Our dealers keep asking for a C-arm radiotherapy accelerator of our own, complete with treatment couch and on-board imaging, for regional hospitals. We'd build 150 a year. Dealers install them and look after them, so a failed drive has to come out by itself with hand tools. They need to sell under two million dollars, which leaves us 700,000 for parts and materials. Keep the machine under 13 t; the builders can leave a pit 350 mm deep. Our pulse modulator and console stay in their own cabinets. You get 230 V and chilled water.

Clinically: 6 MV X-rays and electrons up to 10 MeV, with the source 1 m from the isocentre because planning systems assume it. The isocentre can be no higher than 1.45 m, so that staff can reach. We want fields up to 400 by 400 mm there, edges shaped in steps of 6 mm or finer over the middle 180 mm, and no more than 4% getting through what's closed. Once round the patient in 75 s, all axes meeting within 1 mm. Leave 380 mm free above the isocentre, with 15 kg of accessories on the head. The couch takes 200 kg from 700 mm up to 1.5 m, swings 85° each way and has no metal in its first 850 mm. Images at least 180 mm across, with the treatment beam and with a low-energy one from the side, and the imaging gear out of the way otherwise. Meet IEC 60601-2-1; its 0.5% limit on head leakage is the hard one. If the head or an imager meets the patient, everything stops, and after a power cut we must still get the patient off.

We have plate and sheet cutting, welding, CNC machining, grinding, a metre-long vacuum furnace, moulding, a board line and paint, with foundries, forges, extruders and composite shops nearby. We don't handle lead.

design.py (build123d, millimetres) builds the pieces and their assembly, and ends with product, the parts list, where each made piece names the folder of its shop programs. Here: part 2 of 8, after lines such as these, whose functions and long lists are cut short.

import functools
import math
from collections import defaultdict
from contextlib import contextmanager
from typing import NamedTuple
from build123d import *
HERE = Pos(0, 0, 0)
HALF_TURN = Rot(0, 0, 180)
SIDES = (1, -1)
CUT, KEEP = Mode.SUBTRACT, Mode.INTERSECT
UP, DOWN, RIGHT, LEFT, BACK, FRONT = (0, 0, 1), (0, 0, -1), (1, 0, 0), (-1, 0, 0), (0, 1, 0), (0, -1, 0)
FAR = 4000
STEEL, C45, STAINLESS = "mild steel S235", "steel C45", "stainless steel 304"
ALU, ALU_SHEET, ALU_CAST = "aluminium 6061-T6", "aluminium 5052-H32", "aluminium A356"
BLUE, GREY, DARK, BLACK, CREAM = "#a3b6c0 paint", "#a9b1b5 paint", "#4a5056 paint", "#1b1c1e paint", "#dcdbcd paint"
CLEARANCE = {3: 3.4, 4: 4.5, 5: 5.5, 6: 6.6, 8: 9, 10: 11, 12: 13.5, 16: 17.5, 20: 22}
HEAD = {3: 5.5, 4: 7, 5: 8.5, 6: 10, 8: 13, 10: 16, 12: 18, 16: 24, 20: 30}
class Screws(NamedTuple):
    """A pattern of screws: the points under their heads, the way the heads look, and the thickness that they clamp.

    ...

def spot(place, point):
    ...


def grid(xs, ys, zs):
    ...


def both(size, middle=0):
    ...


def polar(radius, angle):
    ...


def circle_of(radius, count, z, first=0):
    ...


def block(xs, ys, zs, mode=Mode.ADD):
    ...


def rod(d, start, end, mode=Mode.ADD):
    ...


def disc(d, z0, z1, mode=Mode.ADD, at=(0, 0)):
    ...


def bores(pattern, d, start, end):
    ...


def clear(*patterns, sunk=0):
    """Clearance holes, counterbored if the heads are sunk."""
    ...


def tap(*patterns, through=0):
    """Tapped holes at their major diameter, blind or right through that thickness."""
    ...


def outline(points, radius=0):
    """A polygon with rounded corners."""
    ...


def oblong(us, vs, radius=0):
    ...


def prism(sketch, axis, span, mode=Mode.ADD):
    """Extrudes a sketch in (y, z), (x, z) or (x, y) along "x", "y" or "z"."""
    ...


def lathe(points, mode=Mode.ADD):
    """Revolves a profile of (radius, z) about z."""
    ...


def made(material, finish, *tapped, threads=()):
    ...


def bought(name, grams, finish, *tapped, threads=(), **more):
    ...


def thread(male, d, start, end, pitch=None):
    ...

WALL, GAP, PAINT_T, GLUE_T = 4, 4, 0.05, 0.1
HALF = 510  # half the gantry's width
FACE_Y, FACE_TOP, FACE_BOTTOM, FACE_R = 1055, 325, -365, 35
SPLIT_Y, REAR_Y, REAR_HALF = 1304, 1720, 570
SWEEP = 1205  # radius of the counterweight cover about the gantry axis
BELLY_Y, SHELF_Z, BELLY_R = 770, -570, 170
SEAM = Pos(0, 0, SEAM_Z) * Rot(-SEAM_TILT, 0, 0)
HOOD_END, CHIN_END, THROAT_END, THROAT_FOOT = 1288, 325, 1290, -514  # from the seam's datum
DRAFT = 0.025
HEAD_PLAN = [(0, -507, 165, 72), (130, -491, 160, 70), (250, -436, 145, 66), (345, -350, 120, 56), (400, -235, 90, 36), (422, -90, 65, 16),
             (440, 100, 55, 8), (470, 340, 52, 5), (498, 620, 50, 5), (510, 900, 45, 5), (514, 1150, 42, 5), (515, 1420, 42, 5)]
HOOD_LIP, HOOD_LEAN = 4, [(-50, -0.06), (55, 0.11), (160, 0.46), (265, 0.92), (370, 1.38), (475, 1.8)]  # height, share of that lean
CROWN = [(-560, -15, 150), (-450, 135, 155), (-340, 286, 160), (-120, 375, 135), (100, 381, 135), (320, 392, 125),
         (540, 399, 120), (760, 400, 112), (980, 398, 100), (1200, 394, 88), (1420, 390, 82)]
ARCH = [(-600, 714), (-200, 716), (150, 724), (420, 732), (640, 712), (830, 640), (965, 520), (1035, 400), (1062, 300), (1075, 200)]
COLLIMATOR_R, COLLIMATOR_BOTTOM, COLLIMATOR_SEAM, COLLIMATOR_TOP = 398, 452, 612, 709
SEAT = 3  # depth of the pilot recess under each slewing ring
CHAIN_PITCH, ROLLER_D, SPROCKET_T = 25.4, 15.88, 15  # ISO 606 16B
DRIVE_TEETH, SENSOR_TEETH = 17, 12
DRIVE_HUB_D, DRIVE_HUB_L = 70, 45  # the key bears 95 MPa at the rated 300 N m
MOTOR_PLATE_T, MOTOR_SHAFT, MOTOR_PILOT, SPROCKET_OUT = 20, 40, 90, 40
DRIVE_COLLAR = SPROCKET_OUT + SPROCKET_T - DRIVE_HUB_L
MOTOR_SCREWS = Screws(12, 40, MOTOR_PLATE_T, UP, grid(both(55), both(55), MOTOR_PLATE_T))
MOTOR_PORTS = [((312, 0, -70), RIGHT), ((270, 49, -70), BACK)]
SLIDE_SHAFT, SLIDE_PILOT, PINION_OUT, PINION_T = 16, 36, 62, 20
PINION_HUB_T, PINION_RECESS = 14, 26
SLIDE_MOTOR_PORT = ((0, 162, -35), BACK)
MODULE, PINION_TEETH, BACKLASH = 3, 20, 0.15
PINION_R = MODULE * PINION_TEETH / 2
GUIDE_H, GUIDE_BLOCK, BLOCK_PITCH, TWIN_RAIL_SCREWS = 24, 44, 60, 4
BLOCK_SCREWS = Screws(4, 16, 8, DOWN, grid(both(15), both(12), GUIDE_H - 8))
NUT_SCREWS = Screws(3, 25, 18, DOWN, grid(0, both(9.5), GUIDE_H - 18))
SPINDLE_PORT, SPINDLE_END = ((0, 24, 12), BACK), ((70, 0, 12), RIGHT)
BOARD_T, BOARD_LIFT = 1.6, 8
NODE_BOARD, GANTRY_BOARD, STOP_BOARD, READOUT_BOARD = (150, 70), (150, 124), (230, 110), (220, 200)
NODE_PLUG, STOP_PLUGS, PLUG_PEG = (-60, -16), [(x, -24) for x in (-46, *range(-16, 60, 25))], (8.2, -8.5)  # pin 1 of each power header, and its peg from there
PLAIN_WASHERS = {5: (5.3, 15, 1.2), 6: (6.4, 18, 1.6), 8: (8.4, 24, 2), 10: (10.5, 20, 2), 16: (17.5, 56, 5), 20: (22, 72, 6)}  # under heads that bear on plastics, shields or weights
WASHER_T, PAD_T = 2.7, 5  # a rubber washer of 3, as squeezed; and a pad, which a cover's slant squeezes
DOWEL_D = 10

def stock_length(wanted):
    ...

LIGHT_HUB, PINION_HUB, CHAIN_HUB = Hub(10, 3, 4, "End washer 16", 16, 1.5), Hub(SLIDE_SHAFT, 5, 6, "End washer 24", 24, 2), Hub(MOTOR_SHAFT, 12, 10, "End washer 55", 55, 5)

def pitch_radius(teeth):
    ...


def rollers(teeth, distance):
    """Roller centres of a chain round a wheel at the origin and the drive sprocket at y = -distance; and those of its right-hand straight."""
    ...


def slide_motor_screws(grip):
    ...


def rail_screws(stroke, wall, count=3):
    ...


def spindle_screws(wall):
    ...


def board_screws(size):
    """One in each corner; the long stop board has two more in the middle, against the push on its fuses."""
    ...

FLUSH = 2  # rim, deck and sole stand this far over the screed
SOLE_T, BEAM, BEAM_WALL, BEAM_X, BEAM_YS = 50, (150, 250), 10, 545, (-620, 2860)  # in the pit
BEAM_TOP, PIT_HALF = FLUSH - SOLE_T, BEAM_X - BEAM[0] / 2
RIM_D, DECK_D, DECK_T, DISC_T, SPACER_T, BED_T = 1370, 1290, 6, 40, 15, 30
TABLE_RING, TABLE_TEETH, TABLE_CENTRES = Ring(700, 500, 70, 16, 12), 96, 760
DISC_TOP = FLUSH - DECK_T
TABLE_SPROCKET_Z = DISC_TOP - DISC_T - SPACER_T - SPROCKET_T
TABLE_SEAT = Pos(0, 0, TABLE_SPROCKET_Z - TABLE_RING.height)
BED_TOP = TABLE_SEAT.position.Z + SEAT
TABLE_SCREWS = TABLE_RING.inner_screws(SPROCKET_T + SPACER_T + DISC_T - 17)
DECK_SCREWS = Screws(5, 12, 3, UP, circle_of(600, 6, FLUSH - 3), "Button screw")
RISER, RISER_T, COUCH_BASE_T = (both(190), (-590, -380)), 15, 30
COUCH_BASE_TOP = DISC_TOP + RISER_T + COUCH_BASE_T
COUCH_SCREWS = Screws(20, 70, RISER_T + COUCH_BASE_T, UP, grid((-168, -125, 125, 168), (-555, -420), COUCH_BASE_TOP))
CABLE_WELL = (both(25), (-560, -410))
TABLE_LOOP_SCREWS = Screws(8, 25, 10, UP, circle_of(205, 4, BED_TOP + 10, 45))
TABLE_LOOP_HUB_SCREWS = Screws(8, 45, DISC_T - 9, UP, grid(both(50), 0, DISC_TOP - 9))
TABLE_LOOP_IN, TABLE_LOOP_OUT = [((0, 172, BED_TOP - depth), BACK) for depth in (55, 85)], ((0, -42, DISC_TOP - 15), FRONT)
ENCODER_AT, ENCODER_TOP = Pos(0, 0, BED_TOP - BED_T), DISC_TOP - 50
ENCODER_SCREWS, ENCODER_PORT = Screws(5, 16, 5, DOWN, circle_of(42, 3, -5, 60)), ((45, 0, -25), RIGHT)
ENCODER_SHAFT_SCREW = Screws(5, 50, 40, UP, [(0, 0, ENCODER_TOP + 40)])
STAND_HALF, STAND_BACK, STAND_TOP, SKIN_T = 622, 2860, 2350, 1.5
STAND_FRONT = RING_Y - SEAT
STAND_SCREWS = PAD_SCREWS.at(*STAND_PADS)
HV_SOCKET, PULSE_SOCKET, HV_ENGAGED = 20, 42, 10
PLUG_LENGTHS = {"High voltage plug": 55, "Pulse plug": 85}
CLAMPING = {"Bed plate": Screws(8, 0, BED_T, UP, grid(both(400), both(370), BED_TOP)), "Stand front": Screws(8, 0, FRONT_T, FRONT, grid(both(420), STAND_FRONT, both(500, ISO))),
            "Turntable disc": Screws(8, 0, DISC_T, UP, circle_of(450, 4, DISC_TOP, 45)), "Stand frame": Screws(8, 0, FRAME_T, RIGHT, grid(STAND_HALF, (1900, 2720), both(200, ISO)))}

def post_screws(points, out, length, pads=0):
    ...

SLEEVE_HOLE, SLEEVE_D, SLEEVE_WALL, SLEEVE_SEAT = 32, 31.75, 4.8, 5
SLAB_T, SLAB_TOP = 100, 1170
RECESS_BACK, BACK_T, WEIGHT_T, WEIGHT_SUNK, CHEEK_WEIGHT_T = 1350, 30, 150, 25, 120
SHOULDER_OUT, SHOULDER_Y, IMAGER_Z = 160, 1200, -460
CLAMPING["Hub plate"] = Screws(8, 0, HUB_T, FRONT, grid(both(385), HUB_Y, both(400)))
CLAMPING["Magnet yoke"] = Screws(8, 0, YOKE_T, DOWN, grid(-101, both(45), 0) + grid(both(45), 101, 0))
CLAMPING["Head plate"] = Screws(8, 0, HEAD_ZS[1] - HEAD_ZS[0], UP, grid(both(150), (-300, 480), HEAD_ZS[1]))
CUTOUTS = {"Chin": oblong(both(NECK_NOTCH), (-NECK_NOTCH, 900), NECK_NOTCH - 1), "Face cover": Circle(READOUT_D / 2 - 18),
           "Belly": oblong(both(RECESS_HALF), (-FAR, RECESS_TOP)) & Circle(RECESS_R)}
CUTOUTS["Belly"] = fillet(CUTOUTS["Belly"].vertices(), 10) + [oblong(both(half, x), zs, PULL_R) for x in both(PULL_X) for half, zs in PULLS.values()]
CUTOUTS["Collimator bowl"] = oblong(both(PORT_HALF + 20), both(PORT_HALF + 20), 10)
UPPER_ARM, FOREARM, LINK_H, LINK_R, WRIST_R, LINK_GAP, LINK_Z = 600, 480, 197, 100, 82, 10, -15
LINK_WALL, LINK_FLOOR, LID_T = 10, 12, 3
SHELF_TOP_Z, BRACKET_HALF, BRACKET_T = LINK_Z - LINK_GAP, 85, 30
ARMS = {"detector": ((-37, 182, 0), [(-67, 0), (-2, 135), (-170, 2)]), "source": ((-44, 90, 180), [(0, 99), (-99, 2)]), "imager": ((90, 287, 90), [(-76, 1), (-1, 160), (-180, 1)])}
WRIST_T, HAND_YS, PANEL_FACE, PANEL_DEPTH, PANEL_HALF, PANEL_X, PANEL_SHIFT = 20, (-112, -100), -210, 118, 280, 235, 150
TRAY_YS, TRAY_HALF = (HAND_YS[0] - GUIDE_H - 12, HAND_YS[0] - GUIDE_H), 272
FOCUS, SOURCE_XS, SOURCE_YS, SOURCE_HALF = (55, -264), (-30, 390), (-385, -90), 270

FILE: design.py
COOLER_STUBS = [(75, -295, 8), (75, -233, 8), (100, -264, 0)]  # x, y and bore of two oil couplings, and of the plug for pump and fan
SOURCE_EDGES = [(grid(xs, SOURCE_YS[1] - 6, side * (SOURCE_HALF - 7)), (0, 0, side)) for side, xs in ((1, (80, 280)), (-1, (70, 305)))]
CAP_R, CAP_TOP, CUP_BOTTOM = 102, 300, -358
CAP_ENDS = [Pos(0, 0, CAP_TOP), Pos(0, 0, CUP_BOTTOM) * Rot(180, 0, 0)]
CAP_ANGLE = [(x - SHOULDER_OUT, -WALL - z) for x, z in ((0, 0), (50, 0), (50, 5), (5, 5), (5, 50), (0, 50))]
ANGLE_SCREWS = Screws(6, 16, 5, RIGHT, grid(5 - SHOULDER_OUT, both(40), -36))
CAP_ANGLE_SCREWS = ANGLE_SCREWS.at(*CAP_ENDS)
CAP_SCREWS = Screws(5, 10, WALL, UP, grid(35 - SHOULDER_OUT, both(25), 0), "Button screw")


class Actuator(NamedTuple):
    """A hollow-shaft servo actuator on the floor of a link; its output reaches through to the next link."""
    d: float
    height: float
    output: float
    pilot: float
    bore: float
    case_screw: int
    output_screw: int

    def case_screws(self):
        return Screws(self.case_screw, 25, LINK_FLOOR, DOWN, circle_of(self.d / 2 - 9, 6, 0, 30))

    def output_screws(self, grip):
        return Screws(self.output_screw, stock_length(grip + 1.6 * self.output_screw), grip, DOWN, circle_of((self.output + self.pilot) / 4, 8, -LINK_GAP - grip, 22.5))

    def ports(self):
        return [((self.d / 2 + 10, y, LINK_FLOOR + self.height - 18), RIGHT) for y in both(13)]


class Casting(NamedTuple):
    """A link's tub: the seats and bores at its two ends, and the depth of a scoop in its flank."""
    length: float
    far_r: float
    seats: tuple
    bores: tuple
    scoop: float = 0


HEAVY, LARGE, SMALL = Actuator(180, 115, 90, 48, 36, 8, 10), Actuator(160, 105, 90, 48, 36, 8, 10), Actuator(107, 85, 62, 32, 24, 6, 6)
GEAR_LIMITS = {HEAVY: (819, 1147), LARGE: (586, 840), SMALL: (140, 229)}  # of mean and of repeated peak torque
UPPER = Casting(UPPER_ARM, LINK_R, (LARGE.d - 4,) * 2, (LARGE.output + 4,) * 2)
CASTINGS = {"Upper arm": UPPER, "Source upper arm": UPPER._replace(far_r=108, seats=(LARGE.d - 4, HEAVY.d - 8)), "Imager upper arm": UPPER._replace(scoop=58),
            "Forearm": Casting(FOREARM, WRIST_R, (LARGE.output + 10, SMALL.d - 4), (LARGE.pilot, SMALL.output + 4))}
SCOOP_X, SCOOP_R = 275, 200  # clears the edge of the recess when the imager is raised
SHOULDER_SCREWS = LARGE.output_screws(BRACKET_T).at(Pos(0, 0, LINK_Z))
ELBOW_SCREWS = LARGE.output_screws(LINK_FLOOR).at(Pos(0, 0, -LINK_GAP) * Rot(180, 0, 0))
WRIST_SCREWS = SMALL.output_screws(WRIST_T).at(Pos(0, 0, SHELF_TOP_Z) * Rot(180, 0, 0))


def on_tray(x, z):
    """A frame on the back of a panel's tray; its x runs with the panel's shift."""
    return Plane(origin=(x, TRAY_YS[1], z), x_dir=UP, z_dir=BACK).location


def edge_screws(edges):
    return [post_screws(points, out, 0, WASHER_T) for points, out in edges]


CUTOUTS["Source cover"] = Sketch() + [oblong(both(half, x), both(6, z), 5.5) for x, half, zs in ((95, 35, range(90, 190, 24)), (165, 70, range(-180, -20, 26))) for z in zs]
CUTOUTS["Imager cover"] = oblong(both(2.5, 171), both(255), 2.4)
SOURCE_SEAT_SCREWS = SMALL.case_screws()._replace(points=circle_of(SMALL.d / 2 - 9, 6, SHELF_TOP_Z - LINK_FLOOR))


# ---------------------------------------------------------------- sizes: couch

TOP_Z, TOP_T, TOP_HALF, TOP_YS, INDEX_PITCH = 800, 50, 265, (-2660, -540), 140
LIFT_RANGE, LATERAL_RANGE, LONG_RANGE = (630 - TOP_Z, 1700 - TOP_Z), both(250), (-50, 1400)
HOUSING_HALF, HOUSING_YS, HOUSING_ZS = 310, (-1830, -840), (490, 692)
PEDESTAL_Y = sum(HOUSING_YS) / 2
PLINTH_YS, PLINTH_TOP, TONGUE_TOP = (-1880, -780), COUCH_BASE_TOP + 100 + WALL, COUCH_BASE_TOP + 60 + WALL
PLINTH_POSTS, TONGUE_POSTS = grid(both(180), (-1848, -815), COUCH_BASE_TOP), grid(both(146), (-720, -488), COUCH_BASE_TOP)
BELLOWS_HALF, BELLOWS_LONG, PLEAT, PLEATS = 295, 480, 28, 24  # enough pleats for the whole lift
SLIDE_H, CARRIAGE_T, CHANNEL, CHANNEL_X, SADDLE_PLATE_T, PLATFORM_T = 45, 25, (60, 160, 8), 242, 20, 12
CHANNEL_TOP = TOP_Z - TOP_T - CARRIAGE_T - SLIDE_H
SADDLE_TOP = CHANNEL_TOP - CHANNEL[1]
FLANGE_CORNERS = [(0, 0), (CHANNEL[0], 0), (CHANNEL[0], CHANNEL[2]), (CHANNEL[2], CHANNEL[2])]
CHANNEL_SECTION = [(CHANNEL_X - x, SADDLE_TOP + z) for x, z in FLANGE_CORNERS] + [(CHANNEL_X - x, CHANNEL_TOP - z) for x, z in FLANGE_CORNERS[::-1]]
PLATFORM_TOP = SADDLE_TOP - SADDLE_PLATE_T - SLIDE_H
SCISSOR, BAR_W, PIVOT_D, PIVOT_Y, PIVOT_OUT, SIDE_PLAY = 800, 70, 40, -935, 37, 0.3
# At its lowest, with 200 kg, the screw pulls 130 kN and a middle pivot carries 98 kN. Outer bar and strap make a fork round the inner bar,
# so that the bolt is in double shear: 160 MPa of bending, and 62 MPa on its two bushes, which are good for 140
BAR_T, INNER_T, STRAP_T, TRACK_T = 30, 40, 16, 25
BUSH_D, BUSH_L, BUSH_FLANGE, TRACK_ROLLER = 44, 20, 2, (56, 26)
BAR_PILOT, END_PILOT, PIVOT_THREAD, BOLT_FLATS = 16, 70, 12, 41
FORK_X, FORK_GAP = 148, INNER_T + 2 * BUSH_FLANGE
LONG_SHANK = 2 * FORK_GAP + STRAP_T
INNER_X, STRAP_X, TRACK_X = FORK_X + FORK_GAP / 2, FORK_X + FORK_GAP, FORK_X + LONG_SHANK - TRACK_ROLLER[1] / 2
LOW_PIVOT, HIGH_PIVOT = COUCH_BASE_TOP + PIVOT_OUT, PLATFORM_TOP - PLATFORM_T - PIVOT_OUT
STAGE = (HIGH_PIVOT - LOW_PIVOT) / 2
SCISSOR_ANGLE = math.degrees(math.asin(STAGE / SCISSOR))
RUN, LONGEST_RUN, SHORTEST_RUN = (math.sqrt(SCISSOR ** 2 - (STAGE + lift / 2) ** 2) for lift in (0, *LIFT_RANGE))
LIFT_SCREW_D, FOOT_BAR, THRUST_Y, THRUST_T = 40, 70, -1330, 60
RIB, RIB_X = (40, 55), 84  # two ribs carry the base out from the turntable and take the screw's pull
LIFT_NUT_SCREWS = Screws(8, 30, 14, FRONT, grid(both(42), -FOOT_BAR / 2 - 14, both(18)))
THRUST_SCREWS = Screws(20, 90, THRUST_T, FRONT, grid(both(RIB_X), THRUST_Y, LOW_PIVOT))
LIFT_MOTOR_SCREWS = Screws(10, 80, THRUST_T, FRONT, grid(both(42), THRUST_Y, both(25, LOW_PIVOT)))
RIB_NOTCH = (RIB_X + RIB[0] / 2 + 8, RIB[1] + 2)
LIFT_TAIL = -970
LIFT_PORTS = [((x, LIFT_TAIL + 12, LOW_PIVOT), BACK) for x in both(20)]
BED_YS = (-2355, -855)  # channels and rails reach out behind the housing, so that 750 of each runner stay on its rail where the patient boards
SLIDE_LENGTHS = {"cross": (560, 560), "long": (BED_YS[1] - BED_YS[0], 1100)}  # rail, runner
HOUSING_SEAM, TAIL_Y, TAIL_Z, SLIDE_LUG = HOUSING_YS[0] + 30, HOUSING_YS[0] + 25, 590, (20, 6)
CROSS_SLIDES = [Pos(0, y, PLATFORM_TOP) for y in both(380, PEDESTAL_Y)]
LONG_SLIDES = [Pos(x, sum(BED_YS) / 2, CHANNEL_TOP) * Rot(0, 0, 90) for x in both(CHANNEL_X - 34)]
CARRIAGE_YS = (-2655, TOP_YS[1] - 1000)  # the top's front metre is free of metal
CORE, TOP_SKIN_T, SKIN_LAP = (both(230), (-1500, -580)), 3, 15
RUNNER_AT = Pos((sum(CARRIAGE_YS) - sum(BED_YS)) / 2, 0)
PEDESTAL_TURN = Pos(0, 2 * PEDESTAL_Y) * HALF_TURN
CHANNEL_SCREWS = Screws(10, 25, CHANNEL[2], UP, grid(CHANNEL_X - 35, [PEDESTAL_Y + y for y in (-440, -150, 150, 440)], SADDLE_TOP + CHANNEL[2]))
RACK_BACK, RACK_TEETH = 24, {"cross": 58, "long": 158}
RACK_SCREWS = {axis: Screws(6, 30, PINION_T, UP, grid(xs, -15, PINION_T), "Button screw") for axis, xs in (("cross", range(-255, 256, 170)), ("long", range(-700, 321, 170)))}
CROSS_PINION = Pos(0, -1560, SADDLE_TOP + 20) * Rot(0, 180, 0)
CROSS_RACK = Pos(0, CROSS_PINION.position.Y - PINION_R, PLATFORM_TOP)
LONG_PINION = Pos(-122, -1205, TOP_Z - TOP_T - CARRIAGE_T - 3 - PINION_OUT - PINION_T)
LONG_RACK = Pos(LONG_PINION.position.X - PINION_R, LONG_PINION.position.Y - 72 * math.pi * MODULE, TOP_Z - TOP_T - CARRIAGE_T) * Rot(0, 0, 90) * Rot(180, 0, 0)
GUARD_AT = LONG_PINION * HALF_TURN
BRIDGE_YS, BRIDGE_ZS = both(70, LONG_PINION.position.Y), (LONG_PINION.position.Z, CHANNEL_TOP - 10)
BRIDGE_END_SCREWS = Screws(8, 25, CHANNEL[2], RIGHT, grid(CHANNEL_X, both(45, LONG_PINION.position.Y), sum(BRIDGE_ZS) / 2))
MOTOR_BRIDGE_T = BRIDGE_ZS[1] - BRIDGE_ZS[0]
GUARD_SCREWS = Screws(6, 40, MOTOR_BRIDGE_T, DOWN, grid(-42, both(42), 0))
BUFFER_D, BUFFER_H, SHORT_BUFFER_H = 20, 32, 20
TIE_W, TIE_Z = 50, sum(BRIDGE_ZS) / 2
END_TIE_Y = HOUSING_YS[0] + WALL + WASHER_T + round(DRAFT * (TIE_Z - HOUSING_ZS[0]), 1) + TIE_W / 2
BED_TIES = [Pos(0, y) for y in (BED_YS[0] + TIE_W / 2, END_TIE_Y, BED_YS[1] - TIE_W / 2)]
TIE_EDGE = grid((-150, 0, 150), -TIE_W / 2, TIE_Z)
TIE_SCREWS = BRIDGE_END_SCREWS._replace(points=grid(CHANNEL_X, both(15), TIE_Z))
BED_COVER_T = 3
BED_COVER_SCREWS = Screws(5, 12, BED_COVER_T, UP, grid(both(100), 0, BRIDGE_ZS[1] + BED_COVER_T), "Button screw")
TOP_SUNK = 13
TOP_SCREWS = Screws(10, 60, TOP_T - TOP_SUNK, UP, grid(both(140), range(-2610, -1500, 340), TOP_Z - TOP_SUNK))
RAIL_GAP = 10
SIDE_RAIL_SCREWS = Screws(6, 40, 20 + RAIL_GAP, RIGHT, grid(TOP_HALF + 5 + RAIL_GAP, [y for pair in (-2570, -2080, -1590) for y in both(14, pair)], TOP_Z - TOP_T - CARRIAGE_T / 2), "Button screw")
HOUSING_POSTS = grid(CHANNEL_X, both(400, PEDESTAL_Y), 545)
HOUSING_SIDE = Pos(HOUSING_HALF, 0, HOUSING_ZS[0]) * Rot(0, -math.degrees(math.atan(DRAFT)), 0)  # on the drafted side wall
KEYPAD_Y, KEYPAD_Z, KEYPAD = -1030, 135, (165, 40)
KEYPAD_PORT = ((-22, 0, 0), LEFT)
PENDANT_X, PENDANT_PORT = 282, ((-20, 0, 0), LEFT)
COUCH_BOARD_AT = Pos(120, -1370, SADDLE_TOP + BOARD_LIFT) * Rot(0, 0, -90)
BATTERY_AT, BATTERY_SCREWS = Pos(0, -1770, SADDLE_TOP), Screws(5, 12, 3, UP, grid(both(88), 0, 3))
BATTERY_PORT, BATTERY_KEY = ((50, 42, 50), BACK), (0, -50, 55)
CHANNEL_HOLES = grid(CHANNEL_X, both(KEYPAD_Y - PEDESTAL_Y, PEDESTAL_Y), HOUSING_ZS[0] + KEYPAD_Z)
BED_OPENING, BED_SILL, TAIL_SLOT = CHANNEL_X + 6, BRIDGE_ZS[1] - 1, 16
CUTOUTS["Couch housing"] = oblong(both(BED_OPENING), (HOUSING_YS[0], HOUSING_YS[1] + 20))
CUTOUTS["Housing end"] = oblong(both(BED_OPENING), (BED_SILL, TOP_Z)) + [Pos(x, BED_SILL) * SlotCenterToCenter(2 * (BED_SILL - TAIL_Z), TAIL_SLOT, 90) for x in both(BED_OPENING - TAIL_SLOT / 2)]
FLAP, FLAP_GRIP, FLAP_PORT, HOUSING_LOOP = (850, (4, 66)), (90, 12), (300, 45), (446, 32)  # on each side wall, from the middle of its lower edge
CUTOUTS["Couch plinth"] = oblong(both(BELLOWS_HALF - PLEAT - 3), both(BELLOWS_LONG - PLEAT - 3, PEDESTAL_Y), 8)


def slide_screws(length, grip, runner=False):
    """The long rails leave out the holes that lie over a tie or the motor bridge."""
    z, out = (SLIDE_H + grip, UP) if runner else (-grip, DOWN)
    if length in SLIDE_LENGTHS["cross"]:
        xs = (-130, 0, 130) if runner else (-100, 0, 100)
    elif runner:
        xs = range(-500, 501, 100)
    else:
        taken = [BRIDGE_YS, *(both(TIE_W / 2, at.position.Y) for at in BED_TIES)]
        xs = [x for x in range(-680, 681, 80) if not any(low - 10 < x + sum(BED_YS) / 2 < high + 10 for low, high in taken)]
    return Screws(8, stock_length(grip + 11), grip, out, grid(xs, 0, z))


def pivot_places(x, upper):
    return [Pos(at, PIVOT_Y, HIGH_PIVOT if upper else LOW_PIVOT) * Rot(0, 180 * upper, 0) for at in both(x)]


def housing_wall(side, y, z):
    """A frame on a side wall of the couch's housing; x looks out of it."""
    return (HERE if side > 0 else HALF_TURN) * HOUSING_SIDE * Pos(0, side * y, z)


def pendant_place(x):
    return Pos(x, HOUSING_YS[0] - GLUE_T, HOUSING_ZS[0]) * Rot(0, 0, -90) * Rot(0, -math.degrees(math.atan(DRAFT)), 0) * Pos(0, 0, 120)


# ---------------------------------------------------------------- sizes: wiring

MOUNT_H = 5
BUS = [("+48V", "red"), ("GND", "black"), ("CANH", "white"), ("CANL", "blue")]
# Stop and enable each have two channels: A is fed from 48 V and B from ground, so that a short between them blows a fuse and no short closes both
ROOM_PAIR, LOOP_PAIR, COIL_PAIR, ENABLE_PAIR, BETWEEN_PAIR = ([(f"{net}_A", colour), (f"{net}_B", f"white-{colour}")] for net, colour in (
    ("ROOM", "yellow"), ("LOOP", "grey"), ("COIL", "pink"), ("ENABLE", "violet"), ("BETWEEN", "green")))
SAFETY, LOGIC, PERMIT = ROOM_PAIR + LOOP_PAIR + ENABLE_PAIR, [("+48V_LOGIC", "red"), BUS[1]], [("PERMIT", "orange")]
GUARDS = ["COIL_A", "GUARD_1", "GUARD_2", "GUARD_3", "CLEAR"]  # before, between and behind the guards of detector, source, imager and collimator


def hybrid(d, mm2, amps, signals):
    """Two power cores, with CAN and further signals as screened twisted pairs."""
    return (f"{4 + len(signals)}x{0.34 if mm2 > 1 else 0.25} screened robot cable", d, [(net, f"{colour} {mm2} mm2") for net, colour in BUS[:2]] + BUS[2:] + signals, amps)


def image_pair(arm):
    return [(f"{arm.upper()}+", "orange"), (f"{arm.upper()}-", "green")] * (arm != "source")


def guard_pair(k):
    return list(zip(GUARDS[k:], ("pink", "brown")))


def arm_signals(arm):
    return (image_pair(arm) or PERMIT) + guard_pair(list(ARMS).index(arm))


# Each cable: kind, diameter, cores, running amps
FEEDER, TRUNK = ("4x2.5 robot cable", 9.4, BUS, 14), ("4x1.5 robot cable", 8, BUS, 8.5)
MOTOR_BUS, DROP = ("4x0.5 robot cable", 5.7, BUS, 3), ("4x0.25 robot cable", 4.8, BUS, 2)
MAINS_CORES = [("L", "brown"), ("N", "blue"), ("PE", "green-yellow")]
MAINS, TUBE_MAINS, HEATER = ("3x2.5 cable", 8.4, MAINS_CORES, 11), ("3x1.5 robot cable", 7.1, MAINS_CORES, 4.5), ("3x1.5 cable", 7.1, MAINS_CORES, 1.5)
SWITCHED_MAINS = ("4x2.5 cable", 9.4, [*MAINS_CORES, ("L_BEAM", "black")], 11)
SUPPLY = ("4x3.4 cable", 11, [BUS[0], BUS[0], BUS[1], BUS[1]], 17)  # AWG12, the largest that a Mega-Fit contact takes
CONTROL = ("10x0.25 screened cable", 7, BUS + LOOP_PAIR + COIL_PAIR + ENABLE_PAIR, 0.4)
STOP_LOOP = ("10x0.25 screened cable", 7, [*LOGIC, *ROOM_PAIR, *ENABLE_PAIR, ("READY", "green"), *PERMIT, (GUARDS[0], "pink"), (GUARDS[-1], "brown")], 0.2)
COUCH_LOOP, CONTACTORS = ("6x0.25 screened cable", 5.7, SAFETY, 0.2), ("4x0.5 cable", 5.7, [("+48V_CONTROL", "red"), BUS[1], *COIL_PAIR], 0.8)
GUARD_LOOP, GUARD_LEAD = ("3x0.25 screened cable", 5, [(GUARDS[0], "pink"), (GUARDS[-1], "brown"), *PERMIT], 0.1), ("4x0.14 cable", 3.7, [*BUS[:2], ("GUARD", "pink"), ("GUARD_BACK", "brown")], 0.02)
FLOW_NETS = [GUARDS[-1], "FLOW", "READY"]
SENSOR = ("3x0.25 screened cable", 5, [("REF", "brown"), ("AGND", "blue"), ("WIPER", "black")], 0.01)
GAS_LOOP = ("2x0.5 cable", 5, [("SF6", "brown"), ("SF6_BACK", "blue")], 0.02)
BEAM_LINK = ("10x0.25 screened cable", 7, [("DOSE1", "brown"), ("DOSE1_BACK", "green"), ("DOSE2", "yellow"), ("DOSE2_BACK", "grey"), ("TRIGGER+", "pink"), ("TRIGGER-", "red"),
                                            ("BEAM_CANH", "white"), ("BEAM_CANL", "blue"), *PERMIT, ("PERMIT_BACK", "black")], 0.05)
COIL = ("2x1.5 cable", 6.6, [("COIL+", "red"), ("COIL-", "black")], 10)
BENDING_COIL = ("4x1.5 cable", 7, [*COIL[2], ("HOT", "white 0.5 mm2"), ("HOT_BACK", "blue 0.5 mm2")], 10)
SOLENOID = ("6x4 cable", 13, [("FIELD+", "red"), ("FIELD+", "red"), ("FIELD-", "black"), ("FIELD-", "black"), ("HOT", "white 0.5 mm2"), ("HOT_BACK", "blue 0.5 mm2")], 16)
PULSE, GUN_CABLE, PUMP_CABLE = ("20 kV pulse coax 16 mm2, double screened", 22, [], 35), ("30 kV gun coax with heater and grid cores", 11, [], 2), ("10 kV coax", 6, [], 0.01)
COAX, DRIVE_COAX, NETWORK = ("low-noise coax 1 kV", 5, [], 0.001), ("RG-142 coax", 5, [], 0.1), ("Cat6 cable", 6.5, [], 0.01)
HOSE, THIN_HOSE = ("PU hose", 12, [], 0), ("PU hose", 10, [], 0)
POWER, MAINS_PLUG, COIL_PLUG, ARM_PLUG, COUCH_PLUG = "M12 power 4", "M12 power 3", "M12 power 2", "M12 power 8", "M17 10"
CODING = {POWER: "L-coded, 63 V", MAINS_PLUG: "S-coded, 630 V", COIL_PLUG: "T-coded, 63 V", ARM_PLUG: "hybrid coding", "M12 8": "A-coded", "M12 12": "A-coded"}
DOSE_KEYS = ("SHV, which no BNC fits", "label", "label")
# Free lengths of each harness, in the order of its runs
LENGTHS = {
    "Lift": [214, 390, 269], "Mains": [410, 400, 405, 515, 415, 485, 280, 395, 300, 335], "Frame earth": [175], "Cooler mains": [295, 365, 575, 430, 430], "Pulse": [695],
    "Heater": [435], "Solenoid": [460, 525], "Driver mains": [195], "Klystron drive": [720], "Gas switch": [415, 325, 280],
    "Console": [300, 300, 305, 310, 475, 405, 660, 625, 495, 270, 280, 360, 300, 300], "Wind-up earth": [390], "Supply": [275], "Switched supply": [310], "Contactors": [255],
    "Wind-up mains": [195, 350], "Wind-up guards": [475], "Flow switches": [385, 445, 405, 590, 220, 165, 165], "Controller": [310, 280, 210], "Wind-up feed": [475],
    "Drives": [470, 480, 505, 495, 385, 310, 310, 310, 390, 415, 480, 590, 465, 465, 305, 415, 420, 270, 280], "Turntable encoder": [590, 280, 155],
    "Potentiometers": [645, 940, 260, 260, 260, 395, 235, 210], "Solenoid water": [450], "Klystron water": [495], "Return water": [365, 615], "Circulator water": [615],
    "Wind-up water": [560, 480, 625, 440, 395], "Dose": [260, 220, 250, 235, 290, 290, 210, 355, 140, 149, 160], "Guide water": [595, 595, 565, 360, 455, 390, 455],
    "Target water": [600], "Gantry feed": [510, 220], "Readout": [300, 360], "Head": [245, 260, 245, 245, 430, 450, 465, 440, 620, 119, 595, 235, 495, 130],
    "Field lamp": [105], "Range lamp": [405, 325, 365], "Images": [450], "Gantry earth": [445], "Beam link": [435, 290], "Gun link": [610, 165, 610],
    "Gantry mains": [415, 420], "Gun driver mains": [490, 415], "Gantry guards": [540], "Laser guard": [500, 200, 350, 290], "Gun": [235, 365], "Focus coil": [205, 215],
    "Ion pump": [270, 250], "Bending coil 1": [225, 205, 250, 250, 270, 400, 270], "Bending coil 2": [225, 205, 250, 250, 270, 400, 270], "Coil water 1": [435, 245],
    "Coil water 2": [435, 245], "Coil link water": [370, 370], "Collimator feed": [225], "Jaw Y2": [140, 110], "Collimator B": [190, 200, 215, 245, 215, 275, 280],
    "Collimator A": [210, 200, 185, 175, 225, 165, 385, 170, 220, 285], "Detector guard": [155], "Detector shoulder": [320, 1280], "Detector upper arm": [195, 195],
    "Detector elbow": [685, 190], "Detector wrist": [625, 125, 715], "Detector shift": [120], "Source guard": [170], "Source shoulder": [230, 1055],
    "Source upper arm": [195, 195], "Source elbow": [685, 760, 295], "Tube mains": [820, 765, 290, 545, 1180], "Imager guard": [155], "Imager shoulder": [340, 805],
    "Imager upper arm": [195, 195], "Imager elbow": [685, 190], "Imager wrist": [690, 125, 715], "Imager shift": [120], "Back earth": [280], "Right door earth": [260],
    "Left door earth": [260], "Scissors": [375, 300, 425, 425, 223, 223, 325, 320, 555, 335], "Battery": [195, 175], "Lateral motor": [205], "Right keypad": [345, 235],
    "Left keypad": [205, 225, 320, 270, 445], "Right pendant": [170, 395], "Left pendant": [185, 220, 380],
}


# ---------------------------------------------------------------- skin

def lofted(rows, inset, axis, closing):
    """A smooth body through rows of points that run from the middle to the +x side, each row square to the axis; inset moves its skin inward."""
    rows = [[Vector(-x, y, z) for x, y, z in row[:0:-1]] + [Vector(p) for p in row] for row in rows]
    steps = [0]
    for a, b in zip(rows[0], rows[0][1:]):
        steps.append(steps[-1] + (b - a).length)

    def section(points):
        corners = [points[-1], points[-1] + Vector(closing), points[0] + Vector(closing), points[0]]
        return Wire([Edge.make_spline(points, parameters=steps), *(Edge.make_line(a, b) for a, b in zip(corners, corners[1:]))])

    def inward(point):
        normal = skin.normal_at(point)
        flat = normal - Vector(axis) * normal.dot(Vector(axis))
        return point - flat * (inset / flat.length ** 2)

    body = Solid.make_loft([section(row) for row in rows])
    skin = body.faces().sort_by_distance(rows[1][1])[0]
    return Solid.make_loft([section([inward(p) for p in row]) for row in rows]) if inset else body


def head_row(z, lean):
    """The head's plan at height z, drawn in by lean(hood's lean, chin's lean)."""
    row = []
    for k, (x, y, hood, chin) in enumerate(HEAD_PLAN):
        a, b = HEAD_PLAN[max(k - 1, 0)], HEAD_PLAN[min(k + 1, len(HEAD_PLAN) - 1)]
        inward = Vector(a[1] - b[1], b[0] - a[0]).normalized() if k else Vector(0, 1)
        row.append((x + inward.X * lean(hood, chin), y + inward.Y * lean(hood, chin), z))
    return row


def edges_between(part, first, second):
    """The edges that the faces nearest to two points share."""
    a, b = (part.faces().sort_by_distance(p)[0] for p in (first, second))
    return [e for e in a.edges() if any(e.is_same(other) for other in b.edges())]

@functools.cache
def hood_body(inset):
    band = [head_row(z, lambda hood, chin: hood * share - HOOD_LIP) for z, share in HOOD_LEAN]
    crown = [[(x, y, ridge - fall * (x / 400) ** 2) for x in (0, 140, 280, 420, 560)] for y, ridge, fall in CROWN]
    with BuildPart() as body:
        add(lofted(band, inset, UP, (0, 60, 0)))
        add(lofted(crown, inset, BACK, (0, 0, -500)), mode=KEEP)
        block(both(FAR), (SPLIT_Y + 50, FAR), both(FAR), CUT)
        fillet(edges_between(body.part, (0, -520, 20), (0, 150, 460)), 20 - inset)
    return body.part


@functools.cache
def jowl_body(inset):
    """Chin and throat as one body, from the seam's datum."""
    sag = lambda depth, chin: DRAFT * depth + (chin - 5) * 1.6 * math.tanh(depth / 275)
    band = [head_row(-depth, lambda hood, chin: sag(depth, chin)) for depth in (-40, 60, 160, 260, 360, 460, 560)]
    arch = [spot(SEAM.inverse(), (0, y, z))[1:] for y, z in ARCH]
    line = Edge.make_spline([Vector(p) for p in arch])
    with BuildSketch() as side:
        with BuildLine():
            under = Spline([line @ (k / 16) + (line % (k / 16)).rotate(Axis.Z, 90) * inset for k in range(17)])
            Polyline(under @ 1, (THROAT_END + 50, (under @ 1).Y), (THROAT_END + 50, 100), ((under @ 0).X, 100), under @ 0)
        make_face()
    with BuildPart() as body:
        add(lofted(band, inset, UP, (0, 60, 0)))
        prism(side.sketch, "x", both(600), KEEP)
        fillet(edges_between(body.part, (0, -520, -60), (0, 100, -200)), 22 - inset)
    return body.part


def tub(xs, ys, height, corner, edge, inset, draft=DRAFT):
    """A drafted, round-cornered body that rises from z = 0, with a skirt below it for trimming."""
    with BuildPart() as body:
        for z in (-20, height - inset):
            lean = inset + draft * z
            with BuildSketch(Plane.XY.offset(z)):
                add(oblong((xs[0] + lean, xs[1] - lean), (ys[0] + lean, ys[1] - lean), corner - lean))
        loft(ruled=True)
        fillet(body.edges().group_by(Axis.Z)[-1], edge - inset)
    return body.part


def shell_of(body, xs, ys, zs):
    """The wall of a formed cover, trimmed to a box."""
    add(body(0))
    block(xs, ys, zs, KEEP)
    add(body(WALL), mode=CUT)


def face_body(inset):
    return Plane.XZ.offset(-FACE_Y - FACE_R - 5) * tub(both(HALF - 4), (FACE_BOTTOM - 80, FACE_TOP + 80), FACE_R + 5, 60, FACE_R, inset, 0.06)


@functools.cache
def belly_body(inset):
    slope = math.atan2(FACE_BOTTOM - SHELF_Z, FACE_Y - BELLY_Y)
    shelf = lambda y: SHELF_Z + (y - BELLY_Y) * math.tan(slope) - inset / math.cos(slope)
    back, front = SPLIT_Y + 20, BELLY_Y + inset
    lean = lambda y: inset + DRAFT * (SPLIT_Y - y)
    with BuildSketch() as plan:
        add(outline([(lean(back) - HALF, back), (lean(front) - HALF, front), (HALF - lean(front), front), (HALF - lean(back), back)]))
        fillet(plan.vertices().group_by(Axis.Y)[0], BELLY_R - inset)
    with BuildPart() as body:
        prism(plan.sketch, "z", (-FAR, 0))
        revolve(outline([(0, 700), (SWEEP - lean(700), 700), (SWEEP - lean(1400), 1400), (0, 1400)]), Axis.Y, mode=KEEP)
        prism(outline([(700, shelf(700)), (1400, shelf(1400)), (1400, 100), (700, 100)]), "x", both(600), CUT)
        rims = [body.faces().sort_by_distance(p)[0] for p in ((0, 950, shelf(950)), (0, 1000, -SWEEP))]
        fillet([e for f in rims for e in f.edges() if e.bounding_box().min.Y < back - 1], 20 - inset)
    return body.part


@functools.cache
def rear_body(inset):
    """The right half of the band that closes the gantry toward the stand."""
    flare = math.atan2(REAR_HALF - HALF, REAR_Y - SPLIT_Y)
    side = lambda y: HALF + (y - SPLIT_Y) * math.tan(flare) - inset / math.cos(flare)
    ends = [(-20, SPLIT_Y - 90 + inset), (side(SPLIT_Y - 50), SPLIT_Y - 50), (side(REAR_Y + 50), REAR_Y + 50), (-20, REAR_Y + 90 - inset)]
    with BuildSketch() as section:
        for z, radius in ((220, 1000), (30, SWEEP + 32)):
            with Locations((-50, z)):
                Circle(radius - inset, mode=Mode.ADD)
            if z > 100:
                crown = section.sketch
        add(oblong(both(FAR), (220, FAR)) - crown, mode=CUT)
    with BuildPart() as body:
        prism(outline(ends), "z", both(FAR))
        prism(section.sketch, "y", (1000, 2000), KEEP)
        flank = body.faces().sort_by_distance((600, 1500, 0))[0]
        fillet([flank.edges().sort_by(Axis.Z)[k] for k in (0, -1)], 45 - inset)
    return body.part


def bowl_body(inset):
    radius = lambda z: COLLIMATOR_R - inset - DRAFT * (COLLIMATOR_SEAM - z)
    low, high = COLLIMATOR_BOTTOM + inset, COLLIMATOR_TOP + 20
    with BuildPart() as body:
        lathe([(0, low), (radius(low), low), (radius(high), high), (0, high)])
        fillet(body.edges().group_by(Axis.Z)[0], 45 - inset)
    return body.part


# ---------------------------------------------------------------- shared units

def socket(*ports, d=14):
    """The boss of an M12 socket or a hose fitting; a port is its mouth and the way it looks."""
    for mouth, out in ports:
        rod(d, Vector(mouth) - Vector(out) * 14, mouth)


def socket_thread(port, d):
    """The thread that the coupling nut of a high-voltage plug runs on."""
    mouth, out = port
    return [thread(True, d, mouth, tuple(Vector(mouth) - Vector(out) * HV_ENGAGED), 1.5)]


def high_voltage_plug(d, length):
    r = d / 2
    with BuildPart() as part:
        lathe([(0, 0), (r, 0), (r, -HV_ENGAGED), (r + 3, -HV_ENGAGED), (r + 3, 12), (r, 12), (r, length - 15), (0.7 * r, length), (0, length)])
    return part.part


@bought("screened high-voltage plug 30 kV, three contacts, M20 x 1.5", 90, "steel", threads=[thread(False, HV_SOCKET, (0, 0, -HV_ENGAGED), (0, 0, 0), 1.5)])
def make_high_voltage_plug():
    return high_voltage_plug(HV_SOCKET, PLUG_LENGTHS["High voltage plug"])


@bought("triaxial pulse plug 20 kV, 1500 A peak and 50 A rms, M42 x 1.5", 600, "steel", threads=[thread(False, PULSE_SOCKET, (0, 0, -HV_ENGAGED), (0, 0, 0), 1.5)])
def make_pulse_plug():
    return high_voltage_plug(PULSE_SOCKET, PLUG_LENGTHS["Pulse plug"])


def spanner_flats(across, top):
    for side in SIDES:
        block((side * across / 2, side * across), both(across), (top - 6, top), CUT)


def outer_ring(ring):
    with BuildPart() as part:
        disc(ring.outside - 0.1, 0, ring.height - 5)
        chamfer(part.edges().filter_by(GeomType.CIRCLE), 1)
        disc(2 * ring.radius(0.5) + 0.1, 0, ring.height, CUT)
        clear(ring.outer_screws(), sunk=30)
    return part.part


def inner_ring(ring, *patterns):
    with BuildPart() as part:
        disc(2 * ring.radius(0.5) - 0.1, 5, ring.height)
        chamfer(part.edges().filter_by(GeomType.CIRCLE), 1)
        disc(ring.bore, 0, ring.height, CUT)
        tap(*patterns)
    return part.part


def sprocket_outline(teeth):
    """Roller seats, straight flanks and flat tips; one seat lies on +y."""
    radius, seat, tip = pitch_radius(teeth), ROLLER_D / 2 + 0.05, 10.4 + 40 / teeth
    edges = []
    for k in range(teeth):
        turned = lambda x, y, more=0: Vector(x, radius + y).rotate(Axis.Z, 360 * (k + more) / teeth)
        x, y = polar(seat, -25 - 90 / teeth)
        edges += [Edge.make_line(turned(tip, 4), turned(x, y)), Edge.make_three_point_arc(turned(x, y), turned(0, -seat), turned(-x, y)),
                  Edge.make_line(turned(-x, y), turned(-tip, 4)), Edge.make_line(turned(-tip, 4), turned(tip, 4, 1))]
    return Face(Wire(edges))


def gear_outline(teeth):
    """Involute teeth of 20 degrees; one tooth lies on +x."""
    pitch = MODULE * teeth / 2
    base, root, tip = pitch * math.cos(math.radians(20)), pitch - 1.25 * MODULE, pitch + MODULE
    involute = lambda r: math.tan(math.acos(min(base / r, 1))) - math.acos(min(base / r, 1))
    half = lambda r: math.degrees((math.pi * MODULE / 2 - BACKLASH) / (2 * pitch) + involute(pitch) - involute(r))
    low, edges = max(base, root), []
    for k in range(teeth):
        at = lambda r, side, more=0: Vector(polar(r, 360 * (k + more) / teeth + side * half(r)))
        for side in SIDES:
            edges.append(Edge.make_three_point_arc(at(low, side), at((low + tip) / 2, side), at(tip, side)))
            if low > root:
                edges.append(Edge.make_line(at(root, side), at(low, side)))
        edges += [Edge.make_line(at(tip, -1), at(tip, 1)), Edge.make_line(at(root, 1), at(root, -1, 1))]
    return Face(Wire(edges))


def keyway_depth(d, key):
    return d / 2 + key / 4 + 1


def keyed_bore(hub, height):
    """A hub's bore with a DIN 6885 keyway toward +x."""
    disc(hub.d, 0, height, CUT)
    block((0, keyway_depth(hub.d, hub.key)), both(hub.key / 2), (0, height), CUT)


def keyed_shaft(hub, foot, seat, length):
    with BuildPart() as part:
        disc(hub.d - 0.03, foot, seat + length - 0.5)
        chamfer(part.edges().sort_by(Axis.Z)[-1], 1)
        disc(1.3 * hub.d, 6, seat)
        block((0, keyway_depth(hub.d, hub.key) - 0.3), both(hub.key / 2 - 0.02), (seat, seat + length - 1.5))
        tap(hub.end_screw(seat + length))
    return part.part


def end_washer(hub):
    with BuildPart() as part:
        disc(hub.washer_d, 0, hub.washer_t)
        disc(CLEARANCE[hub.screw], 0, hub.washer_t, CUT)
    return part.part


@bought("shaft end washer 4.5 x 16 x 1.5", 2, "zinc steel")
def make_end_washer_16():
    return end_washer(LIGHT_HUB)


@bought("shaft end washer 6.6 x 24 x 2", 7, "zinc steel")
def make_end_washer_24():
    return end_washer(PINION_HUB)


@bought("shaft end washer 11 x 55 x 5", 88, "zinc steel")
def make_end_washer_55():
    return end_washer(CHAIN_HUB)


def roller_chain(teeth, distance):
    centres = rollers(teeth, distance)[0]
    with BuildSketch() as links:
        for width, mode in ((10, Mode.ADD), (-10, CUT)):
            large, small = pitch_radius(teeth) + width, pitch_radius(DRIVE_TEETH) + width
            lean = -math.degrees(math.asin((large - small) / distance))
            (ax, ay), (bx, by) = polar(large, lean), polar(small, lean)
            with BuildLine():
                ThreePointArc((ax, ay), (0, large), (-ax, ay))
                Line((-ax, ay), (-bx, by - distance))
                ThreePointArc((-bx, by - distance), (0, -small - distance), (bx, by - distance))
                Line((bx, by - distance), (ax, ay))
            make_face(mode=mode)
    with BuildPart() as part:
        prism(links.sketch, "z", (-7, -1))
        prism(links.sketch, "z", (SPROCKET_T + 1, SPROCKET_T + 7))
        with Locations(*[(x, y, SPROCKET_T / 2) for x, y in centres]):
            Cylinder(ROLLER_D / 2, SPROCKET_T + 2)
    return part.part


@made(C45, "blackened steel")
def make_drive_sprocket():
    with BuildPart() as part:
        prism(sprocket_outline(DRIVE_TEETH), "z", (DRIVE_HUB_L - SPROCKET_T, DRIVE_HUB_L))
        disc(DRIVE_HUB_D, 0, DRIVE_HUB_L)
        keyed_bore(CHAIN_HUB, DRIVE_HUB_L)
    return part.part


CHAIN_MOTOR = "servo worm gearmotor 48 V 400 W, 400:1, 300 N m, with power-off brake, encoder and drive with safe torque-off"


@bought(CHAIN_MOTOR, 21000, DARK, MOTOR_SCREWS)
def make_chain_motor():
    with BuildPart() as part:
        prism(oblong(both(75), both(75), 12), "z", (-130, 0))
        disc(MOTOR_PILOT - 1, 0, 5)
        prism(oblong(both(40), both(40, -70), 8), "x", (75, 240))
        rod(74, (240, 0, -70), (300, 0, -70))
        socket(*MOTOR_PORTS)
        disc(MOTOR_SHAFT + 0.1, -100, 5, CUT)
        tap(MOTOR_SCREWS)
    return part.part


@bought(CHAIN_MOTOR, 1600, "steel", CHAIN_HUB.end_screw(SPROCKET_OUT + SPROCKET_T))
def make_chain_motor_shaft():
    return keyed_shaft(CHAIN_HUB, -99.9, DRIVE_COLLAR, DRIVE_HUB_L)


SLIDE_MOTOR = "servo worm gearmotor 48 V 100 W, 100:1, 18 N m, with power-off brake, two encoders and drive"


@bought(SLIDE_MOTOR, 2300, DARK, slide_motor_screws(20))
def make_pinion_motor():
    with BuildPart() as part:
        prism(oblong(both(30), both(30), 5), "z", (-70, 0))
        disc(SLIDE_PILOT - 0.5, 0, 3)
        rod(56, (0, 30, -35), (0, 150, -35))
        socket(SLIDE_MOTOR_PORT)
        disc(SLIDE_SHAFT + 0.1, -50, 3, CUT)
        tap(slide_motor_screws(20)._replace(length=33))
    return part.part


@bought(SLIDE_MOTOR, 200, "steel", PINION_HUB.end_screw(PINION_OUT + PINION_HUB_T))
def make_pinion_motor_shaft():
    return keyed_shaft(PINION_HUB, -49.9, PINION_OUT, PINION_HUB_T)


@made(C45, "blackened steel")
def make_pinion():
    with BuildPart() as part:
        prism(gear_outline(PINION_TEETH), "z", (0, PINION_T))
        keyed_bore(PINION_HUB, PINION_T)
        disc(PINION_RECESS, PINION_HUB_T, PINION_T, CUT)
    return part.part


def guide_rail(stroke, screws=3):
    """A size 12 rail with end stops, on z = 0; its block's middle runs from x = 0 to the stroke."""
    ends = (-GUIDE_BLOCK / 2, stroke + GUIDE_BLOCK / 2)
    with BuildPart() as part:
        prism(outline([(-6, 0), (6, 0), (6, 5), (4.5, 7), (6, 9), (6, 13), (-6, 13), (-6, 9), (-4.5, 7), (-6, 5)]), "x", (ends[0] - 4, ends[1] + 4))
        block((ends[0] - 4, ends[0]), both(6), (13, 20))
        block((ends[1], ends[1] + 4), both(6), (13, 20))
        tap(rail_screws(stroke, 12, screws))
    return part.part


def guide_block():
    with BuildPart() as part:
        block(both(GUIDE_BLOCK / 2), both(16), (GUIDE_H - 8, GUIDE_H))
        block(both(GUIDE_BLOCK / 2), both(8), (4, GUIDE_H))
        prism(outline([(-6.05, 0), (6.05, 0), (6.05, 5), (4.55, 7), (6.05, 9), (6.05, 13.05), (-6.05, 13.05), (-6.05, 9), (-4.55, 7), (-6.05, 5)]), "x", both(GUIDE_BLOCK), CUT)
        clear(BLOCK_SCREWS)
    return part.part


def spindle_drive(length):
    """Its foot stands on z = 0 about the origin; the screw points to -x."""
    with BuildPart() as part:
        block(both(12), both(11), (0, GUIDE_H - 1))
        rod(21, (12, 0, 12), SPINDLE_END[0])
        rod(6, (-length, 0, 12), (-12, 0, 12))
        socket(SPINDLE_PORT, d=10)
        tap(spindle_screws(12))
    return part.part


def spindle_nut():
    """The nut floats across its holder."""
    with BuildPart() as part:
        block(both(6), both(13), (6, GUIDE_H))
        prism(oblong(both(6.4), both(3.05, 12), 3), "x", both(7), CUT)
        clear(NUT_SCREWS)
    return part.part


POST_STUD = [thread(True, 10, (0, 0, -3), (0, 0, -16))]


def cover_post(length):
    """Screws into the frame by M10, and takes a cover's M6 screw."""
    with BuildPart() as part:
        lathe([(0, -16), (4, -16), (5, -15), (5, -3), (3.9, -3), (3.9, 0), (9.5, 0), (10, 0.5), (10, length - 0.5), (9.5, length), (3, length), (3, length - 18), (0, length - 18)])
        spanner_flats(17, length)
    return part.part


@made(ALU, "aluminium", threads=POST_STUD)
def make_post_60():
    return cover_post(60)


@made(ALU, "aluminium", threads=POST_STUD)
def make_post_100():
    return cover_post(100)


@made(ALU, "aluminium", threads=POST_STUD)
def make_post_145():
    return cover_post(145)


@made(ALU, "aluminium", threads=POST_STUD)
def make_post_180():
    return cover_post(180)


def plain_washer(size):
    bore, outside, thickness = PLAIN_WASHERS[size]
    with BuildPart() as part:
        disc(outside, 0, thickness)
        disc(bore, 0, thickness, CUT)
    return part.part


@bought("stainless washer DIN 9021, 5.3 x 15 x 1.2", 1.5, "stainless steel")
def make_washer_5():
    return plain_washer(5)


@bought("stainless washer DIN 9021, 6.4 x 18 x 1.6", 2.8, "stainless steel")
def make_washer_6():
    return plain_washer(6)


@bought("stainless washer DIN 9021, 8.4 x 24 x 2", 6.2, "stainless steel")
def make_washer_8():
    return plain_washer(8)


@bought("stainless washer DIN 125, 10.5 x 20 x 2", 3.6, "stainless steel")
def make_washer_10():
    return plain_washer(10)


@bought("large washer DIN 440, 17.5 x 56 x 5", 87, "zinc steel")
def make_washer_16():
    return plain_washer(16)


@bought("large washer DIN 440, 22 x 72 x 6", 174, "zinc steel")
def make_washer_20():
    return plain_washer(20)


def sleeve(length):
    with BuildPart() as part:
        disc(SLEEVE_D, -length, 0)
        disc(SLEEVE_D - 2 * SLEEVE_WALL, -length, 0, CUT)
    return part.part


@made("structural steel S355", "zinc steel")
def make_short_sleeve():
    return sleeve(SLAB_T)


@made("structural steel S355", "zinc steel")
def make_long_sleeve():
    return sleeve(CHEEK_WEIGHT_T)


@bought("EPDM washer 6 x 14 x 3", 0.5, "#8d9aa2 rubber", material="rubber EPDM")
def make_rubber_washer():
    with BuildPart() as part:
        lathe([(3.1, 0), (7, 0), (7, 3), (3.1, 3)])
    return part.part


@bought("EPDM washer 6 x 12 x 5", 0.5, "#8d9aa2 rubber", material="rubber EPDM")
def make_rubber_pad():
    with BuildPart() as part:
        lathe([(3.1, 0), (5, 0), (6, 1), (6, PAD_T - 1), (5, PAD_T), (3.1, PAD_T)])
    return part.part


@bought("nylon spacer 3.4 x 6 x 8", 0.2, "white plastic", material="PA6")
def make_board_spacer():
    with BuildPart() as part:
        lathe([(1.7, 0), (3, 0), (3, BOARD_LIFT), (1.7, BOARD_LIFT)])
    return part.part


def dowel(length):
    with BuildPart() as part:
        disc(DOWEL_D + 0.01, 0, length)
        chamfer(part.edges().filter_by(GeomType.CIRCLE), 0.8)
    return part.part


@bought("dowel pin ISO 8734, 10 m6 x 30", 18, "steel")
def make_short_dowel():
    return dowel(30)


@bought("dowel pin ISO 8734, 10 m6 x 90", 55, "steel")
def make_long_dowel():
    return dowel(90)


def bare_board(size, *plugs):
    with BuildPart() as part:
        block(both(size[0] / 2), both(size[1] / 2), (0, BOARD_T))
        bores(board_screws(size), 3.2, 0, BOARD_T)
        for x, y in plugs:
            disc(3, 0, BOARD_T, CUT, (x + PLUG_PEG[0], y + PLUG_PEG[1]))
    return part.part


@made("FR4", "green plastic")
def make_node_board():
    return bare_board(NODE_BOARD, NODE_PLUG)


@functools.cache
def screw(kind, size, length):
    """ISO 4762 cap screw or ISO 7380 button screw."""
    with BuildPart() as part:
        r, rim = size / 2, 0.875 * size
        head = [(HEAD[size] / 2, 0), (HEAD[size] / 2, size), (0, size)] if kind == "Screw" else [(rim, 0), (rim, 0.1 * size), (0.4 * size, 0.55 * size), (0, 0.55 * size)]
        lathe([(0, -length), (r, -length), (r, 0), *head])
        with BuildSketch(Plane.XY.offset(head[-1][1])):
            RegularPolygon((0.46 if kind == "Screw" else 0.36) * size, 6)
        extrude(amount=-0.4 * size, mode=CUT)
    return part.part


# ---------------------------------------------------------------- base frame and turntable

@made(STEEL, BLACK)
def make_base_beam():
    with BuildPart() as part:
        prism(oblong(both(BEAM[0] / 2), both(BEAM[1] / 2), 12), "y", BEAM_YS)
        prism(oblong(both(BEAM[0] / 2 - BEAM_WALL), both(BEAM[1] / 2 - BEAM_WALL), 2), "y", BEAM_YS, CUT)
    return part.part


@made(STEEL, BLACK)
def make_bed_plate():
    with BuildPart() as part:
        block(both(PIT_HALF), both(430), (BED_TOP - BED_T, BED_TOP))
        disc(TABLE_RING.outside, BED_TOP - SEAT, BED_TOP, CUT)
        disc(TABLE_RING.bore + 60, BED_TOP - SEAT, BED_TOP)
        disc(70, BED_TOP - BED_T, BED_TOP, CUT, at=(0, 150))
        tap(TABLE_RING.outer_screws().at(TABLE_SEAT), through=BED_T)
        disc(14, BED_TOP - BED_T, BED_TOP, CUT)
        tap(TABLE_LOOP_SCREWS, ENCODER_SCREWS.at(ENCODER_AT))
        clear(CLAMPING["Bed plate"])
    return part.part


SLOT_WASHER_T = 5


@bought("heavy washer DIN 6340, 13 x 35 x 5", 32, "blackened steel")
def make_slot_washer():
    with BuildPart() as part:
        lathe([(6.5, 0), (17.5, 0), (17.5, SLOT_WASHER_T), (6.5, SLOT_WASHER_T)])
    return part.part


@made(STEEL, BLACK)
def make_pit_motor_plate():
    """Its slots tension the chain."""
    face = TABLE_SPROCKET_Z - SPROCKET_OUT
    with BuildPart() as part:
        block(both(PIT_HALF), both(100, TABLE_CENTRES), (face, face + MOTOR_PLATE_T - SLOT_WASHER_T))
        for d, (x, y, z) in [(MOTOR_PILOT, (0, 0, 0)), *((CLEARANCE[MOTOR_SCREWS.size], p) for p in MOTOR_SCREWS.points)]:
            prism(oblong(both(d / 2, x), both(d / 2 + CHAIN_PITCH / 2, TABLE_CENTRES + y), d / 2 - 0.05), "z", (face, 0), CUT)
    return part.part


@made(STEEL, BLACK)
def make_sole_plate():
    """Under the stand; its two toes show in the floor under the gantry."""
    half, toe = STAND_HALF - 12, 400
    with BuildPart() as part:
        prism(oblong(both(half), (1340, STAND_BACK), 10), "z", (BEAM_TOP, FLUSH))
        prism(oblong(both(toe), (1200, STAND_FRONT - 20), 30), "z", (BEAM_TOP, FLUSH), CUT)
        prism(oblong(both(toe), (1900, 2720), 60), "z", (BEAM_TOP, FLUSH), CUT)
        tap(STAND_SCREWS, through=SOLE_T)
    return part.part


@made(STEEL, "#3a3633 paint")
def make_turntable_rim():
    with BuildPart() as part:
        disc(RIM_D, BEAM_TOP, FLUSH)
        disc(DECK_D + 8, BEAM_TOP, FLUSH, CUT)
    return part.part


TABLE_BEARING = "sealed four-point slewing ring bearing 500 x 700 x 70"


@bought(TABLE_BEARING, 48000, "steel")
def make_turntable_outer_ring():
    return outer_ring(TABLE_RING)


@bought(TABLE_BEARING, 42000, "steel", TABLE_SCREWS)
def make_turntable_inner_ring():
    return inner_ring(TABLE_RING, TABLE_SCREWS)


@made(C45, "blackened steel")
def make_turntable_sprocket():
    with BuildPart() as part:
        prism(sprocket_outline(TABLE_TEETH), "z", (0, SPROCKET_T))
        disc(TABLE_RING.bore - 20, 0, SPROCKET_T, CUT)
        clear(TABLE_SCREWS.at(Pos(0, 0, -TABLE_RING.height)))
    return part.part


@made(STEEL, BLACK)
def make_turntable_spacer():
    with BuildPart() as part:
        disc(TABLE_RING.bore + 120, 0, SPACER_T)
        disc(TABLE_RING.bore - 20, 0, SPACER_T, CUT)
        clear(TABLE_SCREWS.at(Pos(0, 0, -TABLE_RING.height)))
    return part.part


@bought("roller chain ISO 606 16B-1, 3.1 m, with connecting link", 8400, "blackened steel")
def make_turntable_chain():
    return roller_chain(TABLE_TEETH, TABLE_CENTRES)


@made(STEEL, BLACK)
def make_turntable_disc():
    zs = (DISC_TOP - DISC_T, DISC_TOP)
    with BuildPart() as part:
        disc(DECK_D - 10, *zs)
        prism(oblong(CABLE_WELL[0], (CABLE_WELL[1][0], 40), 20), "z", zs, CUT)
        clear(TABLE_SCREWS.at(TABLE_SEAT), TABLE_LOOP_HUB_SCREWS, sunk=20)
        tap(COUCH_SCREWS, through=DISC_T)
        tap(DECK_SCREWS)
        clear(CLAMPING["Turntable disc"])
    return part.part


@made(ALU_SHEET, "#cfd0cf paint")
def make_turntable_deck():
    with BuildPart() as part:
        disc(DECK_D, DISC_TOP, FLUSH)
        prism(oblong(*[(a - 1, b + 1) for a, b in RISER], 11), "z", (DISC_TOP, FLUSH), CUT)
        clear(DECK_SCREWS, sunk=3)
    return part.part


@made(STEEL, CREAM)
def make_couch_riser():
    zs = (DISC_TOP, DISC_TOP + RISER_T)
    with BuildPart() as part:
        prism(oblong(*RISER, 10), "z", zs)
        prism(oblong(*CABLE_WELL, 20), "z", zs, CUT)
        clear(COUCH_SCREWS)
    return part.part


TABLE_LOOP = "rotary cable carrier module, harnessed, 200 degrees, 2 cores of 16 A and 8 signal cores"


@bought(TABLE_LOOP, 5000, "black plastic")
def make_turntable_loop_case():
    with BuildPart() as part:
        lathe([(70.1, BED_TOP), (220, BED_TOP), (220, BED_TOP + 10), (190, BED_TOP + 10), (190, BED_TOP + 70), (70.1, BED_TOP + 70)])
        block(both(12), (130, 160), (BED_TOP - 100, BED_TOP))
        socket(*TABLE_LOOP_IN)
        clear(TABLE_LOOP_SCREWS)
    return part.part


@bought(TABLE_LOOP, 1200, "aluminium", TABLE_LOOP_HUB_SCREWS)
def make_turntable_loop_hub():
    with BuildPart() as part:
        disc(140, BED_TOP + 5, DISC_TOP - DISC_T)
        block(both(18), both(30), (DISC_TOP - DISC_T, DISC_TOP - 3))
        socket(TABLE_LOOP_OUT)
        tap(TABLE_LOOP_HUB_SCREWS)
        disc(12.05, BED_TOP, ENCODER_TOP, CUT)
        clear(ENCODER_SHAFT_SCREW, sunk=10)
    return part.part


ENCODER = "absolute encoder 48 V 2 W, 17 bit, two independent channels, CAN, with floating shaft"


@bought(ENCODER, 350, "aluminium")
def make_turntable_encoder():
    with BuildPart() as part:
        lathe([(6.05, 0), (50, 0), (50, -5), (33, -5), (33, -42), (0, -42), (0, -25), (6.05, -25)])
        socket(ENCODER_PORT)
        clear(ENCODER_SCREWS)
    return part.part


@bought(ENCODER, 120, "steel", ENCODER_SHAFT_SCREW.at(ENCODER_AT.inverse()))
def make_encoder_shaft():
    with BuildPart() as part:
        disc(12, -24.9, ENCODER_TOP - ENCODER_AT.position.Z)
        tap(ENCODER_SHAFT_SCREW.at(ENCODER_AT.inverse()))
    return part.part
